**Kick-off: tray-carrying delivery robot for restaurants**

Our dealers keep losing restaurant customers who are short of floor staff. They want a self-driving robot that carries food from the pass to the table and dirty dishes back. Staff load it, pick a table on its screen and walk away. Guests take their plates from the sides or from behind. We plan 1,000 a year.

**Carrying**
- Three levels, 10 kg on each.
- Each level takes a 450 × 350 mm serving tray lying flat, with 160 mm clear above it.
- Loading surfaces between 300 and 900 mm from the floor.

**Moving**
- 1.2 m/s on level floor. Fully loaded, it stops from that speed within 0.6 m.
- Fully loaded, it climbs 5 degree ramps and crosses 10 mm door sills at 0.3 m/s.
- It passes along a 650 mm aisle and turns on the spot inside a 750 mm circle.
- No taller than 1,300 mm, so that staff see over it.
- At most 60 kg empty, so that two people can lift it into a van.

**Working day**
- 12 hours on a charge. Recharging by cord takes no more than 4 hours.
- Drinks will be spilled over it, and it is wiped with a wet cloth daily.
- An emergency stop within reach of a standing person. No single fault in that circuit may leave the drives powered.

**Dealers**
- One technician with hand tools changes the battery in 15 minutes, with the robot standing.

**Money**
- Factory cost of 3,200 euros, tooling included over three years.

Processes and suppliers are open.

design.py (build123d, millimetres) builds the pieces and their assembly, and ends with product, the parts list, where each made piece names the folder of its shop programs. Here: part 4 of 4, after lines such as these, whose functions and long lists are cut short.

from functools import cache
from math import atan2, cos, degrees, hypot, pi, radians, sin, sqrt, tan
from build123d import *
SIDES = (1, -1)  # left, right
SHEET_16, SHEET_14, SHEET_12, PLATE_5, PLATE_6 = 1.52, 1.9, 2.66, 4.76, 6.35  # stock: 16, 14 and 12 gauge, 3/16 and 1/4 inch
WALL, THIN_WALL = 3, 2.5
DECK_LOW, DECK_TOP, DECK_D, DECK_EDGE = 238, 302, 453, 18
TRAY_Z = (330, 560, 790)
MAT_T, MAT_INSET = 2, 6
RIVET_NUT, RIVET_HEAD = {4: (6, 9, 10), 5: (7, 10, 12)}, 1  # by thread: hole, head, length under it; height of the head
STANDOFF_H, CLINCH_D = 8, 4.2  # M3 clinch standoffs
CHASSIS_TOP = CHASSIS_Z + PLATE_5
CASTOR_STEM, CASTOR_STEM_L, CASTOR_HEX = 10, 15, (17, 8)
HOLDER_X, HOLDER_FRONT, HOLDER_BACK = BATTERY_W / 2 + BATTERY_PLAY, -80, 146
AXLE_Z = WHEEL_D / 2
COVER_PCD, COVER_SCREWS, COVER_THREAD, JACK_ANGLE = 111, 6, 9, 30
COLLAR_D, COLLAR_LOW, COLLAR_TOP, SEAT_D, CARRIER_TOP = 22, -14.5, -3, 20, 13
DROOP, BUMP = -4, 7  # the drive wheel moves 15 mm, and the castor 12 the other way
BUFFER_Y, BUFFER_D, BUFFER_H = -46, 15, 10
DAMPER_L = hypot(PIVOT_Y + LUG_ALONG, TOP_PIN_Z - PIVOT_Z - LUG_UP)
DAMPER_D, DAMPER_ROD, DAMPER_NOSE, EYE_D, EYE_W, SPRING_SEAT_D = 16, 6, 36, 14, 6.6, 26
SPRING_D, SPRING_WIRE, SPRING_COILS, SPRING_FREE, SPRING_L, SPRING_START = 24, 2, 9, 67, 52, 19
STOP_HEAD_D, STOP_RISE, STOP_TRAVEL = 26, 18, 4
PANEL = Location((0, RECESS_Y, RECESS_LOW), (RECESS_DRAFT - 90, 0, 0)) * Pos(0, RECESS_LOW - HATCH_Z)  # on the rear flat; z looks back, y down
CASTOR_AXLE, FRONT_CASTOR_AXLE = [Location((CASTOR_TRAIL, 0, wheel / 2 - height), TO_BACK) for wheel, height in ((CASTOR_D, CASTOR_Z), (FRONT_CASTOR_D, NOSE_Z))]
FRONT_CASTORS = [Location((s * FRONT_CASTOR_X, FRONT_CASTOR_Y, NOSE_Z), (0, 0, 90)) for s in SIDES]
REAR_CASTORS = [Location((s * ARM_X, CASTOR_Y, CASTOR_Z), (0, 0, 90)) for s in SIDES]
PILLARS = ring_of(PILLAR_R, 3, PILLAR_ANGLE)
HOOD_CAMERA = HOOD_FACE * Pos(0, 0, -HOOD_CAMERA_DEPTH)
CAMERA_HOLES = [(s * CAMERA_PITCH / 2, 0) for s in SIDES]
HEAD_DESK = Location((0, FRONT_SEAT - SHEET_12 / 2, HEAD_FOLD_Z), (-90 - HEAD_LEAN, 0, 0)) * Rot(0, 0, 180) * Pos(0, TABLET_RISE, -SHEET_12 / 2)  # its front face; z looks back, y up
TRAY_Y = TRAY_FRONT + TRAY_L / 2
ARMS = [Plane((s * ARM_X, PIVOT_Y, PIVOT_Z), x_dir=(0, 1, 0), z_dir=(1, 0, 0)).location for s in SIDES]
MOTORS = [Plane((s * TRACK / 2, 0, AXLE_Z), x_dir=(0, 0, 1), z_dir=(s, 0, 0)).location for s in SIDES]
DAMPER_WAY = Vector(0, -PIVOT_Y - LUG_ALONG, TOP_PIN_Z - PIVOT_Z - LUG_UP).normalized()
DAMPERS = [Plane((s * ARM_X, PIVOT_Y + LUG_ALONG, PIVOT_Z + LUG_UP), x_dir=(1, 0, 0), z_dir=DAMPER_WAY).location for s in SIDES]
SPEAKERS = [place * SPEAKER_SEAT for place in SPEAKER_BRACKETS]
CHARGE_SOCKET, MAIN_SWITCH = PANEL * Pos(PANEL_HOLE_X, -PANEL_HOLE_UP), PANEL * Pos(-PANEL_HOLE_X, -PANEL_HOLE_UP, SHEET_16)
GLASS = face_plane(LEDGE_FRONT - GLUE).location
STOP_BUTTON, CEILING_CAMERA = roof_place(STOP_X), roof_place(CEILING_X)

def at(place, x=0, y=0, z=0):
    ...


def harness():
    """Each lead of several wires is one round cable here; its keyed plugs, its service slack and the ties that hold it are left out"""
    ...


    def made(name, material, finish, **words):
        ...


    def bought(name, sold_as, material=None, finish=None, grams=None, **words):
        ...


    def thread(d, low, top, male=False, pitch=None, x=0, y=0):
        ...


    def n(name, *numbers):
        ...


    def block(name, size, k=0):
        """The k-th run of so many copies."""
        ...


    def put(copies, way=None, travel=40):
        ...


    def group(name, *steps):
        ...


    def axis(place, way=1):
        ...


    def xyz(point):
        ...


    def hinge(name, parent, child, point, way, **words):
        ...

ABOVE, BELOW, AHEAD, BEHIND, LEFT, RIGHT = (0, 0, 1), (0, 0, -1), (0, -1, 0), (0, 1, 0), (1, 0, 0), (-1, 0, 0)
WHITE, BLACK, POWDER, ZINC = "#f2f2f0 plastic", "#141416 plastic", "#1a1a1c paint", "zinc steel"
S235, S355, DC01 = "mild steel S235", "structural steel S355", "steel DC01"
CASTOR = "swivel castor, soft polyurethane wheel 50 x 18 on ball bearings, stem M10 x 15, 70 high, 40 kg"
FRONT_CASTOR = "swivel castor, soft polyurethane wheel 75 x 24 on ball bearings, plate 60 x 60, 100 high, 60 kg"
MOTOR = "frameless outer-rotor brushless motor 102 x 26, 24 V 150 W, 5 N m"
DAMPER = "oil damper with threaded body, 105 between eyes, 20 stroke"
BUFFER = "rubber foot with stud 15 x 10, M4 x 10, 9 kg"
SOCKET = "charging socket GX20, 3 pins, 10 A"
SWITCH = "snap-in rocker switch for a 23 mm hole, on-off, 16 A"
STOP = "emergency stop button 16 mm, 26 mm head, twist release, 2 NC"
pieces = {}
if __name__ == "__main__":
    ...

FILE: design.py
    for entry in [
        *[made(name, "ABS", WHITE) for name in ("Base shell", "Deck shell", "Column front", "Column rear")],
        *[made(name, "ABS", BLACK) for name in ("Neck front", "Neck rear")],
        *[made(name, "PC-ABS", BLACK) for name in ("Head bezel", "Head rear")],
        made("Ring diffuser", "PC", "#48d8f4 plastic"), made("Side diffuser", "PC", "#9a6cf0 plastic"),
        *[made(name, "acrylic", "#0c0c10 plastic") for name in ("Base window", "Hood window")],
        made("Chassis plate", S355, POWDER),
        *[made(name, S235, POWDER) for name in ("Deck plate", "Upright", "Beam", "Rung", "Neck tube", "Root plate", "Tray arm", "Tray bar", "Tray stay")],
        *[made(name, "aluminium 5052-H32", "#f2f2f0 paint") for name in ("Service panel", "Deck lid")], made("Conduit", "PVC", WHITE),
        made("Tray", S355, POWDER), made("Tray mat", "silicone", "black rubber"), made("Battery pad", "foam", "dark grey plastic"),
        *[made(name, DC01, ZINC) for name in ("Battery holder", "Battery stop", "Drive bracket", "Camera bracket", "Speaker bracket", "Hood bracket", "Mudguard")],
        *[made(name, S355, ZINC) for name in ("Axle cap", "Bump bracket", "Head bracket", "Head strut")],
        made("Post", "aluminium 6063-T6", "aluminium"), *[made(name, "aluminium 6061-T6", "aluminium") for name in ("Swing arm", "Pivot fork")],
        *[made(name, "steel C45", ZINC) for name in ("Pivot pin", "Damper pin")],
        made("Spring", "spring steel", "blackened steel"), made("Motor shaft", "steel C45", ZINC),
        *[made(name, "aluminium A356", "aluminium") for name in ("Hub", "Motor cover")],
        made("Tyre", "rubber NBR", "black rubber"),
        *[made(name, "FR4", "green") for name in ("Power board", "Control board", "Drive board", "Hall board")],
        bought("Castor stem", CASTOR, ZINC, ZINC, 29, threads=[thread(CASTOR_STEM, 0, CASTOR_STEM_L, True)]),
        bought("Castor hood", CASTOR, ZINC, ZINC, 62), bought("Castor wheel", CASTOR, "polyurethane on pa6", "grey rubber", 42),
        bought("Front castor plate", FRONT_CASTOR, ZINC, ZINC, 100), bought("Front castor fork", FRONT_CASTOR, ZINC, ZINC, 150),
        bought("Front castor wheel", FRONT_CASTOR, "polyurethane on pa6", "grey rubber", 115),
        bought("Battery", "LiFePO4 battery pack 25.6 V 25 Ah, 50 A peak, with sunk handle, management board on CAN, protection and thermistor", "cells in a plastic case", "blue plastic", 6000),
        bought("Buffer", BUFFER, "rubber", "black rubber", 1.5), bought("Buffer stud", BUFFER, ZINC, ZINC, 2.4, threads=[thread(4, 0, 10, True)]),
        bought("Pivot bush", "flanged plain bush 10 x 12 x 10, flange 18, plastic", "filled pa6 with solid lubricant", "dark grey plastic", 0.7),
        bought("Damper body", DAMPER, "aluminium", "aluminium", 38, threads=[thread(DAMPER_D, SPRING_START + SPRING_L - 10, DAMPER_L - 12, True, 1)]),
        bought("Damper rod", DAMPER, "steel", "chrome", 30),
        bought("Preload ring", "ring nut M16 x 1, 26 x 6", "aluminium", "aluminium", 5, threads=[thread(DAMPER_D, 0, 6, pitch=1)]),
        bought("Damper screw", "shoulder screw 6 x 16, M5, ISO 7379, 12.9", "alloy steel 12.9", "blackened steel", 7.3, threads=[thread(5, -2.4, -9.5, True)]),
        bought("Stator", MOTOR, "laminated silicon steel", "steel", 520, threads=[thread(3, COLLAR_LOW, COLLAR_LOW + 6, x=x, y=y) for x, y in PILLARS]),
        bought("Winding", MOTOR, "copper", "copper", 230), bought("Magnet ring", MOTOR, "steel ring with neodymium magnets", "nickel", 280),
        bought("Stator key", "parallel key DIN6885 A 6 x 6 x 14, steel C45", "steel C45", "bright steel", 3.6),
        bought("Stator circlip", "shaft circlip DIN 471 20 x 1.2, groove 19 x 1.3", "spring steel", "blackened spring steel", 1.3),
        *[bought(f"{name} bearing {ring} ring", f"BEARING {size}") for name, size in (("Cover", 6003), ("Hub", 6002)) for ring in ("inner", "outer")],
        bought("Shaft seal", "rotary shaft seal 17 x 30 x 7, type A, nbr", "rubber", "black rubber", 7.4),
        bought("Encoder ring", "magnetic encoder disc 83 x 44 on a steel carrier, 120 poles of 2 mm on its face", "steel and bonded ferrite", "dark grey plastic", 23),
        bought("Lead sleeve", "silicone sleeving 7 x 0.4, cut to length", "silicone", "white plastic", 0.5),
        bought("Window sleeve", "silicone sleeving 8 x 0.4, cut to length", "silicone", "white plastic", 0.1),
        *[bought(f"{name} rivet nut", f"steel rivet nut M{d} with flat head, for a {RIVET_NUT[d][0]} mm hole and walls to 3", ZINC, ZINC, grams, threads=[thread(d, d + 0.5 - RIVET_NUT[d][2] - RIVET_HEAD, -RIVET_NUT[d][2] - RIVET_HEAD)])
          for name, d, grams in (("Cover", 4, 1.3), ("Bracket", 5, 2))],
        bought("Root washer", "serrated safety washer for M6, 6.4 x 10 x 0.7", "spring steel", "blackened spring steel", 0.25),
        bought("Standoff", "brass board standoff M3 x 8, male and female", "brass", "brass", 1.8, threads=[thread(3, -0.75, -6, True), thread(3, STANDOFF_H, 2)]),
        bought("Loudspeaker", "loudspeaker 3 inch, 4 ohm, 10 W", "steel, ferrite and paper", "dark grey paint", 178),
        bought("Depth camera", "stereo depth camera 80 x 16 x 14, USB 5 V 1.5 W", "aluminium", "dark grey paint", 45, threads=[thread(3, 0, 6, x=x) for x, _ in CAMERA_HOLES]),
        bought("Lidar", "360 degree lidar 76 x 41, 25 m, USB 5 V 2 W", "pc", "black plastic", 190),
        bought("Charging socket", SOCKET, "zinc alloy, nickel plated", "nickel", 19, threads=[thread(20, 0, 13, True, 1)]),
        bought("Charging socket nut", "panel nut M20 x 1", "brass, nickel plated", "nickel", 2.4, threads=[thread(20, 0, 2, pitch=1)]),
        bought("Main switch", SWITCH, "pa6", "black plastic", 6), bought("Main switch rocker", SWITCH, "pc", "black plastic", 2.5),
        bought("LED ring", "addressable RGB LED ring 268, 12 V 4 W, self-adhesive", "FR4", "white plastic", 18),
        bought("LED strip", "addressable RGB LED strip 380 x 10, 12 V 2 W, self-adhesive", "flexible circuit", "white plastic", 6),
        bought("Navigation computer", "fanless Linux computer 110 x 120 x 38, 12 V 15 W", "aluminium", "dark grey paint", 550),
        bought("Screen computer", "Android single-board computer 100 x 66, 12 V 6 W, with Wi-Fi, 4G and heat sink", "FR4", "green", 90),
        bought("Tube plug", "tube end plug for tube 19 x 19 x 1.5", "ldpe", "black plastic", 1.8),
        bought("Cable clip", "nylon P-clip 12 mm, 10 wide, M4, black", "pa6", "black plastic", 1, flexible=True),
        bought("Fisheye camera", "fisheye camera module 32 x 32, USB 5 V 1 W", "FR4 and glass", "#202028 plastic", 12),
        bought("Face glass", "toughened cover glass, 2 thick, with black border", "glass", "#08080a plastic", 225),
        bought("Display", "10.1 inch LCD panel with touch sensor, 1280 x 800, 229 x 149, 3 W", "glass", "dark grey plastic", 260),
        bought("Aerial", "self-adhesive aerial for Wi-Fi and 4G, 50 x 12", "FR4", "black plastic", 2),
        bought("Ceiling camera", "infrared ceiling-label camera, M16 barrel, USB 5 V 1.5 W", "aluminium", "black plastic", 30, threads=[thread(16, -WALL, 5, True, 1)]),
        bought("Ceiling camera ring", "ring nut M16 x 1, 26 x 5", "aluminium", "black plastic", 4, threads=[thread(16, 0, 5, pitch=1)]),
        bought("Stop button body", STOP, "pa6", "black plastic", 5, threads=[thread(16, -9.5, -0.5, True, 1)]),
        bought("Stop button head", STOP, "pa6", "#e0502a plastic", 6), bought("Stop button contacts", STOP, "pa6", "grey plastic", 5),
        bought("Stop button nut", STOP, "pa6", "grey plastic", 1.5, threads=[thread(16, 0, 4, pitch=1)]),
        *[bought(name, size) for size, names in {
            "ISO7380 M5x8": ("Holder screw", "Battery stop screw", "Mudguard screw", "Damper pin screw", "Bump bracket screw", "Bracket screw"),
            "ISO7380 M5x12": ("Fork screw",), "ISO7380 M5x16": ("Hood bracket screw", "Head bracket screw"), "ISO7380 M6x8": ("Castor screw",), "ISO2338 4x10": ("Fork dowel",),
            "ISO7380 M4x6": ("Computer screw", "Ring screw"), "ISO7380 M4x8": ("Base shell screw", "Deck shell screw"), "ISO7380 M4x10": ("Drive bracket screw",),
            "ISO7380 M4x12": ("Cover screw",), "ISO7380 M4x16": ("Rear cover screw", "Clip screw"),
            "ISO7380 M3x6": ("Hall board screw",), "ISO7045 M3x6": ("Board screw", "Camera screw", "Panel screw"), "ISO7045 M3x8": ("Lidar screw",),
            "ISO4762 M8x25": ("Axle screw",), "ISO4762 M6x16": ("Post screw",), "ISO4762 M6x10": ("Root screw",),
            "ISO10511 M4": ("Buffer nut", "Tray nut"), "ISO10511 M3": ("Speaker nut",), "CLINCH M3": ("Lidar nut",),
            "TAPPING 3.5x13": ("Column screw",), "TAPPING 2.9x9.5": ("Head screw",), "TAPPING 2.2x6.5": ("Fisheye screw",),
            "DIN6799 8": ("Pivot clip",), "DIN6799 5": ("Damper clip",), "STANDOFF M3x8": ("Clinch standoff",), "STANDOFF M4x6": ("Clinch spacer",),
            "STUD M4x10": ("Tray stud",), "STUD M3x8": ("Speaker stud",), "INSERT M3x4": ("Insert",), "FOOT 12x4": ("Strut pad",)}.items() for name in names],
    ]:
        pieces.update(entry)

    bodies = {"chassis": ["Chassis plate-1"], "stop button": ["Stop button head-1"], "rocker": ["Main switch rocker-1"]}
    joints = [{"name": "stop button", "type": "slide", "on": "chassis", "moves": "stop button", "at": xyz(at(STOP_BUTTON, z=STOP_RISE)), "axis": xyz(axis(STOP_BUTTON, -1)), "range": [0, STOP_TRAVEL]},
              hinge("main switch", "chassis", "rocker", MAIN_SWITCH.position, RIGHT, range=[0, 20])]
    stops, loops, springs, drives, wheels, drive_steps, service_steps = [], [], [], [], [], [], []
    joins = [  # the frames are MIG-welded in a jig; screws in steel and aluminium, and the castors' stems, get thread-locker
        *[[tube, "Deck plate-1", "weld"] for tube in n("Upright", 1, 2) + n("Beam", 1, 2)],
        *[[f"Upright-{k}", tube, "weld"] for k in (1, 2) for tube in n("Beam", k) + n("Rung", 1, 2)], ["Neck tube-1", "Rung-2", "weld"],
        *[[nut, tube, "crimp"] for nut, tube in zip(block("Cover rivet nut", 11), n("Upright", 1, 1, 1, 2, 2, 2) + n("Neck tube", 1) + n("Rung", 1, 1, 2, 2))],
        *[[nut, "Neck tube-1", "crimp"] for nut in block("Bracket rivet nut", 8)],  # all rivet nuts are set with a pulling tool
        *[[standoff, sheet, "press"] for k, sheet in enumerate(["Battery stop-1", *n("Drive bracket", 1, 2), "Head bracket-1"]) for standoff in block("Clinch standoff", 4, k)],
        # Clinch standoffs, spacers, nuts and studs are drawn at their holes' size; the sheet flows into a groove under their heads
        *[[fastener, "Battery holder-1", "press"] for fastener in block("Clinch spacer", 4) + block("Lidar nut", 4)],
        *[[spacer, f"Drive bracket-{k + 1}", "press"] for k in (0, 1) for spacer in block("Clinch spacer", 2, k + 2)],
        *[[stud, f"Speaker bracket-{k + 1}", "press"] for k in (0, 1) for stud in block("Speaker stud", 4, k)],
        *[[insert, "Base shell-1" if k < 4 else "Deck shell-1", "press"] for k, insert in enumerate(block("Insert", 12))],  # their knurls are melted in with a hot tip
        *[[conduit, "Base shell-1", "glue"] for conduit in n("Conduit", 1, 2)], ["Strut pad-1", "Head strut-1", "glue"],
        *[[pad, "Battery holder-1", "glue"] for pad in block("Battery pad", 5)],
        *[[f"LED strip-{k}", f"Upright-{k}", "glue"] for k in (1, 2)], *[[diffuser, "Column front-1", "glue"] for diffuser in n("Side diffuser", 1, 2)],
        *[[aerial, "Head rear-1", "glue"] for aerial in n("Aerial", 1, 2)], ["LED ring-1", "Deck plate-1", "glue"], ["Main switch-1", "Service panel-1", "snap"],
        ["Base window-1", "Base shell-1", "glue"], ["Hood window-1", "Neck front-1", "glue"], ["Face glass-1", "Head bezel-1", "glue"], ["Display-1", "Face glass-1", "glue"]]

    for k, (s, side) in enumerate(zip(SIDES, ("left", "right"))):
        def one(*names):
            return [f"{name}-{k + 1}" for name in names]

        outboard, inboard = (s, 0, 0), (-s, 0, 0)
        bodies[f"{side} arm"] = one("Swing arm", "Castor stem", "Axle cap", "Damper screw", "Motor shaft", "Stator key", "Stator", "Winding", "Stator circlip", "Hall board", "Cover bearing inner ring",
                                    "Hub bearing inner ring", "Lead sleeve", "Window sleeve") + block("Pivot bush", 2, k) + block("Axle screw", 2, k) + block("Hall board screw", 3, k)
        bodies[f"{side} wheel"] = one("Hub", "Magnet ring", "Tyre", "Motor cover", "Shaft seal", "Encoder ring", "Cover bearing outer ring", "Hub bearing outer ring") + block("Cover screw", COVER_SCREWS, k)
        bodies[f"{side} damper"], bodies[f"{side} damper rod"] = one("Damper body", "Preload ring", "Spring"), one("Damper rod")
        joints += [hinge(f"{side} suspension", "chassis", f"{side} arm", ARMS[k].position, RIGHT, range=[DROOP, BUMP], holds_by="load"),  # its wheel and its castor stand on the floor
                   hinge(f"{side} wheel", f"{side} arm", f"{side} wheel", MOTORS[k].position, LEFT),
                   hinge(f"{side} damper swing", "chassis", f"{side} damper", at(DAMPERS[k], z=DAMPER_L), RIGHT, range=[DROOP, BUMP]),  # it follows the arm, by a small part of this
                   {"name": f"{side} damper stroke", "type": "slide", "on": f"{side} damper", "moves": f"{side} damper rod", "at": xyz(DAMPERS[k].position), "axis": xyz(DAMPER_WAY), "range": [-10, 10]}]
        loops.append({"between": [f"{side} damper rod", f"{side} arm"], "at": xyz(DAMPERS[k].position), "axis": list(LEFT)})
        stops += [{"joint": f"{side} suspension", "at": angle, "between": one("Swing arm") + n("Buffer", number)} for angle, number in ((DROOP, k + 1), (BUMP, k + 3))]
        springs.append({"copy": f"Spring-{k + 1}", "from": [f"{side} damper rod", xyz(at(DAMPERS[k], z=SPRING_START))], "to": [f"{side} damper", xyz(at(DAMPERS[k], z=SPRING_START + SPRING_L))]})
        drives.append({"joint": f"{side} wheel", "by": one("Stator", "Magnet ring"), "rated": 5, "peak": 13, "speed": round(degrees(1200 / AXLE_Z)), "brake": False})
        wheels.append([f"{side} wheel", f"Tyre-{k + 1}"])
        # Key, seal, bushes and dowels are drawn at the size of their seats; the keyway is P9, and the others are sold oversize
        joins += [one(*pair) + ["press"] for pair in (("Stator key", "Motor shaft"), ("Cover bearing outer ring", "Motor cover"), ("Hub bearing outer ring", "Hub"), ("Shaft seal", "Motor cover"))]
        # The sleeves are bonded with silicone, which also seals the shaft's bore round the leads
        joins += [one(*pair) + ["glue"] for pair in (("Magnet ring", "Hub"), ("Tyre", "Hub"), ("Encoder ring", "Motor cover"), ("Lead sleeve", "Motor shaft"), ("Window sleeve", "Motor shaft"))]
        joins += [one(*pair) + ["snap"] for pair in (("Stator circlip", "Motor shaft"), ("Pivot clip", "Pivot pin"), ("Damper clip", "Damper pin"))]
        joins += [[bush, f"Swing arm-{k + 1}", "press"] for bush in block("Pivot bush", 2, k)] + [[dowel, f"Pivot fork-{k + 1}", "press"] for dowel in block("Fork dowel", 2, k)]
        drive_steps += [
            group(f"{side} stator", put(one("Motor shaft")), put(one("Lead sleeve"), inboard, 60), put(one("Stator key", "Window sleeve"), ABOVE, 15),
                  put(one("Stator", "Winding"), outboard, 50), put(one("Stator circlip"), outboard, 25),
                  put(one("Hall board"), inboard, 65), put(block("Hall board screw", 3, k), inboard, 70)),
            group(f"{side} cover", put(one("Motor cover")), put(one("Cover bearing inner ring", "Cover bearing outer ring"), outboard, 20), put(one("Shaft seal"), inboard, 15),
                  put(one("Encoder ring"), outboard, 15)),
            group(f"{side} motor", put(one("Hub")), put(one("Hub bearing inner ring", "Hub bearing outer ring"), inboard, 60), put(one("Magnet ring"), inboard, 45), put(one("Tyre"), inboard, 55),
                  put(f"@{side} stator", inboard, 60), put(f"@{side} cover", inboard, 65), put(block("Cover screw", COVER_SCREWS, k), inboard, 65)),
            group(f"{side} rocker", put(one("Swing arm")), put(n("Pivot bush", 2 * k + 1), LEFT, 15), put(n("Pivot bush", 2 * k + 2), RIGHT, 15), put(one("Pivot fork"), BELOW, 45),
                  put(one("Pivot pin"), outboard, 60), put(one("Pivot clip"), ABOVE, 40), put(one("Castor stem", "Castor hood", "Castor wheel"), BELOW, 40)),
            # The arm's nose is hooked over the chassis plate, and its castor's end swung up
            {"put": [f"@{side} rocker"], "turn": {"at": [0, BUFFER_Y, CHASSIS_TOP + BUFFER_H], "axis": list(RIGHT), "angle": 25}, "path": [[0, 60, -35], [0, 0, -60]]},
            put(block("Fork screw", 4, k), ABOVE, 60), put(block("Fork dowel", 2, k), ABOVE, 60),
            group(f"{side} strut", put(one("Damper body", "Damper rod")), put(one("Spring"), DAMPER_WAY, 100), put(one("Preload ring"), DAMPER_WAY, 50)),
            group(f"{side} mudguard", put(one("Mudguard")), put(one("Damper pin"), inboard, 20), put(one("Damper pin screw"), outboard, 70), put(f"@{side} strut", inboard, 30),
                  put(one("Damper clip"), BELOW, 60)),
            put(f"@{side} mudguard", ABOVE, 110), put(block("Mudguard screw", 2, k), ABOVE, 110), put(one("Damper screw"), LEFT, 35),
            put(f"@{side} motor", BELOW, 120), put(one("Axle cap"), BELOW, 70), put(block("Axle screw", 2, k), BELOW, 85),
            group(f"{side} bump stop", put(one("Bump bracket")), put(n("Buffer", k + 3) + n("Buffer stud", k + 3), BELOW, 80), put(one("Buffer nut"), ABOVE, 15)),
            put(f"@{side} bump stop", ABOVE, 110), put(block("Bump bracket screw", 2, k), ABOVE, 110)]
        service_steps += [
            group(f"{side} driver", put(one("Drive bracket")), put(block("Clinch spacer", 2, k + 2), BELOW, 20), put(block("Clinch standoff", 4, k + 1), inboard, 20),
                  put(one("Drive board"), outboard, 30), put(block("Board screw", 4, k + 2), outboard, 30)),
            {"put": [f"@{side} driver"], "path": [[-s * HOLDER_X, 0, 0], [0, 250, 0]]}, put(block("Drive bracket screw", 2, k), BELOW, 70),
            put(one("Front castor plate", "Front castor fork", "Front castor wheel"), BELOW, 110), put(block("Castor screw", 4, k), BELOW, 110)]
        for end, parent, place, axle, (swivel, roller) in (("front", "chassis", FRONT_CASTORS[k], FRONT_CASTOR_AXLE, one("Front castor fork", "Front castor wheel")),
                                                           ("rear", f"{side} arm", REAR_CASTORS[k], CASTOR_AXLE, one("Castor hood", "Castor wheel"))):
            castor = f"{side} {end} castor"
            bodies[castor], bodies[f"{castor} wheel"] = [swivel], [roller]
            joints += [hinge(f"{castor} swivel", parent, castor, place.position, ABOVE), hinge(f"{castor} wheel", castor, f"{castor} wheel", (place * axle).position, LEFT)]
            wheels.append([f"{castor} wheel", roller])

    tray_steps = []
    for k in range(len(TRAY_Z)):
        arms, stays, plugs, bar, tray = block("Tray arm", 2, k), block("Tray stay", 2, k), block("Tube plug", 4, k), f"Tray bar-{k + 1}", f"Tray-{k + 1}"
        joins += [[arm, other, "weld"] for arm, stay in zip(arms, stays) for other in (f"Root plate-{k + 1}", bar, stay)]
        joins += [[plug, tube, "press"] for plug, tube in zip(plugs, (stays[0], bar, stays[1], bar))]  # held by ribs that are not drawn
        joins += [[stud, tray, "press"] for stud in block("Tray stud", 4, k)] + [[f"Tray mat-{k + 1}", tray, "rests"]]
        tray_steps += [
            group(f"tray pan {k + 1}", put(tray), put(block("Tray stud", 4, k), ABOVE, 45)),
            group(f"tray {k + 1}", put(n("Root plate", k + 1)), put(arms, BEHIND, 20), put(bar, BEHIND, 20), put(stays[0], LEFT, 20), put(stays[1], RIGHT, 20),
                  put(plugs[:2], LEFT, 20), put(plugs[2:], RIGHT, 20), put(f"@tray pan {k + 1}", ABOVE, 60), put(block("Tray nut", 4, k), BELOW, 30)),
            # Each safety washer is captive on its screw, and goes in with it
            put(f"@tray {k + 1}", BEHIND, 450), put(block("Root washer", 4, k), AHEAD, 80), put(block("Root screw", 4, k), AHEAD, 80), put(n("Tray mat", k + 1), ABOVE, 25)]

    order = [
        put("Chassis plate-1"),
        *[put(n("Buffer", k) + n("Buffer stud", k), ABOVE, 120) for k in (1, 2)], *drive_steps,
        group("holder", put("Battery holder-1"), put(block("Clinch spacer", 4), BELOW, 110), put(block("Lidar nut", 4), ABOVE, 15), put(block("Battery pad", 4), BELOW, 110), put("Battery pad-5", BEHIND, 30)),
        put("@holder", ABOVE, 110), put(block("Holder screw", 4), ABOVE, 110),
        group("base camera", put("Camera bracket-1"), put("Depth camera-1", AHEAD, 20), put(n("Camera screw", 1, 2), BEHIND, 30)), put("@base camera", ABOVE, 110),
        *[group(f"speaker bracket {k + 1}", put(n("Speaker bracket", k + 1)), put(block("Speaker stud", 4, k), axis(SPEAKERS[k], -1), 30)) for k in (0, 1)],
        put("@speaker bracket 1", ABOVE, 110), put("@speaker bracket 2", ABOVE, 110), put(block("Bracket screw", 6), ABOVE, 110),
        *[step for k in (0, 1) for step in (put(n("Loudspeaker", k + 1), axis(SPEAKERS[k]), 90), put(block("Speaker nut", 4, k), axis(SPEAKERS[k]), 60))],
        put(block("Post", 4), ABOVE, 150), put(block("Post screw", 8), BELOW, 90),
        group("base shell", put("Base shell-1"), put("Base window-1", BEHIND, 20), put(block("Insert", 4), axis(PANEL), 50), put(n("Conduit", 1, 2), ABOVE, 20)),
        put("@base shell", ABOVE, 230), put(block("Base shell screw", 4), ABOVE, 90),
        # From here to the service panel, all goes in as it does in service: from below, or through the hatch
        *service_steps, {"put": ["Lidar-1"], "path": [[0, 0, -60], [0, 300, 0]]}, put(block("Lidar screw", 4), BELOW, 130), put("Battery-1", BEHIND, 380),
        group("battery stop", put("Battery stop-1"), put(block("Clinch standoff", 4), AHEAD, 20), put("Power board-1", BEHIND, 70), put(block("Board screw", 4, 1), BEHIND, 70)),
        put("@battery stop", BEHIND, 120), put(n("Battery stop screw", 1, 2), ABOVE, 30),
        group("service panel", put("Service panel-1"), put("Charging socket-1", axis(PANEL, -1), 25), put("Charging socket nut-1", axis(PANEL), 30),
              put(["Main switch-1", "Main switch rocker-1"], axis(PANEL), 50)),
        put("@service panel", axis(PANEL), 70), put(block("Panel screw", 4), axis(PANEL), 50),
        group("frame", put("Deck plate-1"), put("Upright-1", ABOVE, 20), put(n("Rung", 1, 2), RIGHT, 20), put("Upright-2", RIGHT, 20), put(n("Beam", 1, 2), BEHIND, 400), put("Neck tube-1", ABOVE, 20),
              put(block("Cover rivet nut", 7) + n("Bracket rivet nut", 7, 8), BEHIND, 20), put(n("Cover rivet nut", 8, 9, 10, 11) + block("Bracket rivet nut", 6), AHEAD, 20),
              put("LED ring-1", BELOW, 15), put("Ring diffuser-1", BELOW, 20), put(block("Ring screw", 4), BELOW, 45),
              put(block("Standoff", 4), ABOVE, 40), put("Control board-1", ABOVE, 40), put(block("Board screw", 4), ABOVE, 40),
              put("Navigation computer-1", ABOVE, 40), put(block("Computer screw", 4), ABOVE, 50)),
        put("@frame", ABOVE, 80), put(block("Post screw", 8, 1), ABOVE, 60),
        group("deck shell", put("Deck shell-1"), put(block("Insert", 4, 1) + block("Insert", 4, 2), ABOVE, 15)),
        put("@deck shell", ABOVE, 810), put(block("Deck shell screw", 4), ABOVE, 70), put(n("Deck lid", 1, 2), ABOVE, 20), put(block("Panel screw", 4, 1) + block("Panel screw", 4, 2), ABOVE, 20),
        put(n("LED strip", 1), LEFT, 30), put(n("LED strip", 2), RIGHT, 30), {"put": ["Column rear-1"], "path": [[0, 0, DECK_EDGE], [0, 450, 0]]}, put(block("Rear cover screw", 6), BEHIND, 40),
        *tray_steps,
        put(block("Cable clip", 4), AHEAD, 50), put(block("Clip screw", 4), AHEAD, 50),
        group("hood camera", put("Hood bracket-1"), put("Depth camera-2", axis(HOOD_CAMERA), 20), put(n("Camera screw", 3, 4), axis(HOOD_CAMERA, -1), 45)),
        put("@hood camera", AHEAD, 50), put(n("Hood bracket screw", 1, 2), AHEAD, 60),
        group("column front", put("Column front-1"), put("Side diffuser-1", BEHIND, 50), put("Side diffuser-2", BEHIND, 50)),
        put("@column front", AHEAD, 90), put(block("Column screw", 6), BEHIND, 60),
        put("Neck rear-1", BEHIND, 60), put("Rear cover screw-7", BEHIND, 40),
        group("neck front", put("Neck front-1"), put("Hood window-1", BEHIND, 70), put("Fisheye camera-1", BEHIND, 50), put(block("Fisheye screw", 4), BEHIND, 40)),
        put("@neck front", AHEAD, 70), put(n("Column screw", 7, 8, 9, 10), BEHIND, 70),
        group("head bracket", put("Head bracket-1"), put(block("Clinch standoff", 4, 3), axis(HEAD_DESK, -1), 30), put("Screen computer-1", axis(HEAD_DESK), 20),
              put(block("Board screw", 4, 4), axis(HEAD_DESK), 30)),
        put("@head bracket", AHEAD, 90), put(block("Head bracket screw", 4), AHEAD, 70),
        group("head strut", put("Head strut-1"), put("Strut pad-1", ABOVE, 15)), put("@head strut", BEHIND, 90), put(n("Head bracket screw", 5, 6), BEHIND, 90),
        group("face", put("Head bezel-1"), put("Face glass-1", axis(GLASS), 20), put("Display-1", BEHIND, 60)),
        put("@face", AHEAD, 90), put(block("Head screw", 4), BEHIND, 60),
        group("head rear", put("Head rear-1"), put(n("Aerial", 1, 2), AHEAD, 150), put("Ceiling camera-1", axis(CEILING_CAMERA, -1), 15), put("Ceiling camera ring-1", axis(CEILING_CAMERA), 15),
              put(["Stop button body-1", "Stop button head-1"], axis(STOP_BUTTON), 20), put("Stop button nut-1", axis(STOP_BUTTON, -1), 15), put("Stop button contacts-1", axis(STOP_BUTTON, -1), 15)),
        put("@head rear", BEHIND, 90), put(block("Head screw", 4, 1), BEHIND, 60)]

    product = {
        "name": "CM55-SC2 food delivery robot", "yearly": 1000, "pieces": pieces, "bodies": bodies, "joins": joins, "joints": joints,
        "stops": stops, "loops": loops, "springs": springs, "drives": drives,
        "tolerances": {"together": [["Chassis plate", "Pivot fork"]]},
        "rolls": {"along": list(AHEAD), "wheels": wheels},
        "tools": [{"on": f"Tray mat-{k + 1}", "at": [0, TRAY_Y, z + SHEET_16 + MAT_T], "payload_kg": 10} for k, z in enumerate(TRAY_Z)],
        "carries": [{"on": n("Tray", k + 1), "newtons": 100} for k in range(len(TRAY_Z))],
        # Rail 25.6 V: battery, 50 A peak, through the power board's 30 A fuse. The charging socket joins it through a diode and a 15 A fuse.
        # Drive rail 25.6 V, 32 A peak: behind two 40 A stop relays in series, by a red lead to each drive board, whose bridge feeds its motor's three phase leads, 16 A at peak torque.
        # The first relay charges the drive boards through 22 ohm; the second then bridges that resistor. From the rail's voltage the controller sees a stuck contact.
        # Rail 12 V, 5 A: the power board's converter, behind a 5 A fuse and the main switch; it feeds both computers, the control board, the lights and the gate drivers.
        # Rail 5 V, 1 A: made on the control board. Rails 3.3 V: made on the control board and each drive board. Lidar and cameras take 5 V from their computer's USB.
        # Hall sensors and wheel encoders: 5 V, by each motor's sensor lead, from its drive board. Drive boards: 12 V and CAN, by a bus cable from the control board.
        # Stop button: yellow cable to the control board; one contact carries both relays' coil current, the other goes to the controller's input.
        # The controller switches each coil as well, and after a stop it waits for a restart on the screen.
        # Signal cable from the power board: coils, rail voltage, the battery's CAN (charge, current, temperature) and the charger's pilot, which holds both relays off while it is plugged in.
        # There is no friction brake: the bridges short the phases, also after a stop, since their gate drivers live on from the bus. It is parked on level floor, and charged by cord.
        # Loudspeakers and lights hang on the control board; the blue cable is Ethernet between the computers. All four kinds of board get a conformal coat.
        "cables": harness(),
        # Service: battery, fuses, power board, drive boards and lidar come out behind the service panel; controller and computer lie under the deck lids, once the lowest
        # tray's four nuts are off; the column's cables behind its front shell; the screen computer behind the head's rear shell; wheels and castors come off from below.
        "order": order,
        "show": [{"light": True, "seconds": 0.5}, {"move": {"roll": 1400}, "seconds": 3.4},
                 {"move": {"roll": 1300, **{joint["name"]: 180 for joint in joints if joint["name"].endswith("swivel")}}, "seconds": 0.8}, {"move": {"roll": 900}, "seconds": 1},
                 {"move": {"stop button": STOP_TRAVEL}, "seconds": 0.3}],
        "spec": {"size": [510, 500, 1160], "grams": 51500, "volts": 25.6, "watts": 50, "run_hours": 12},
    }
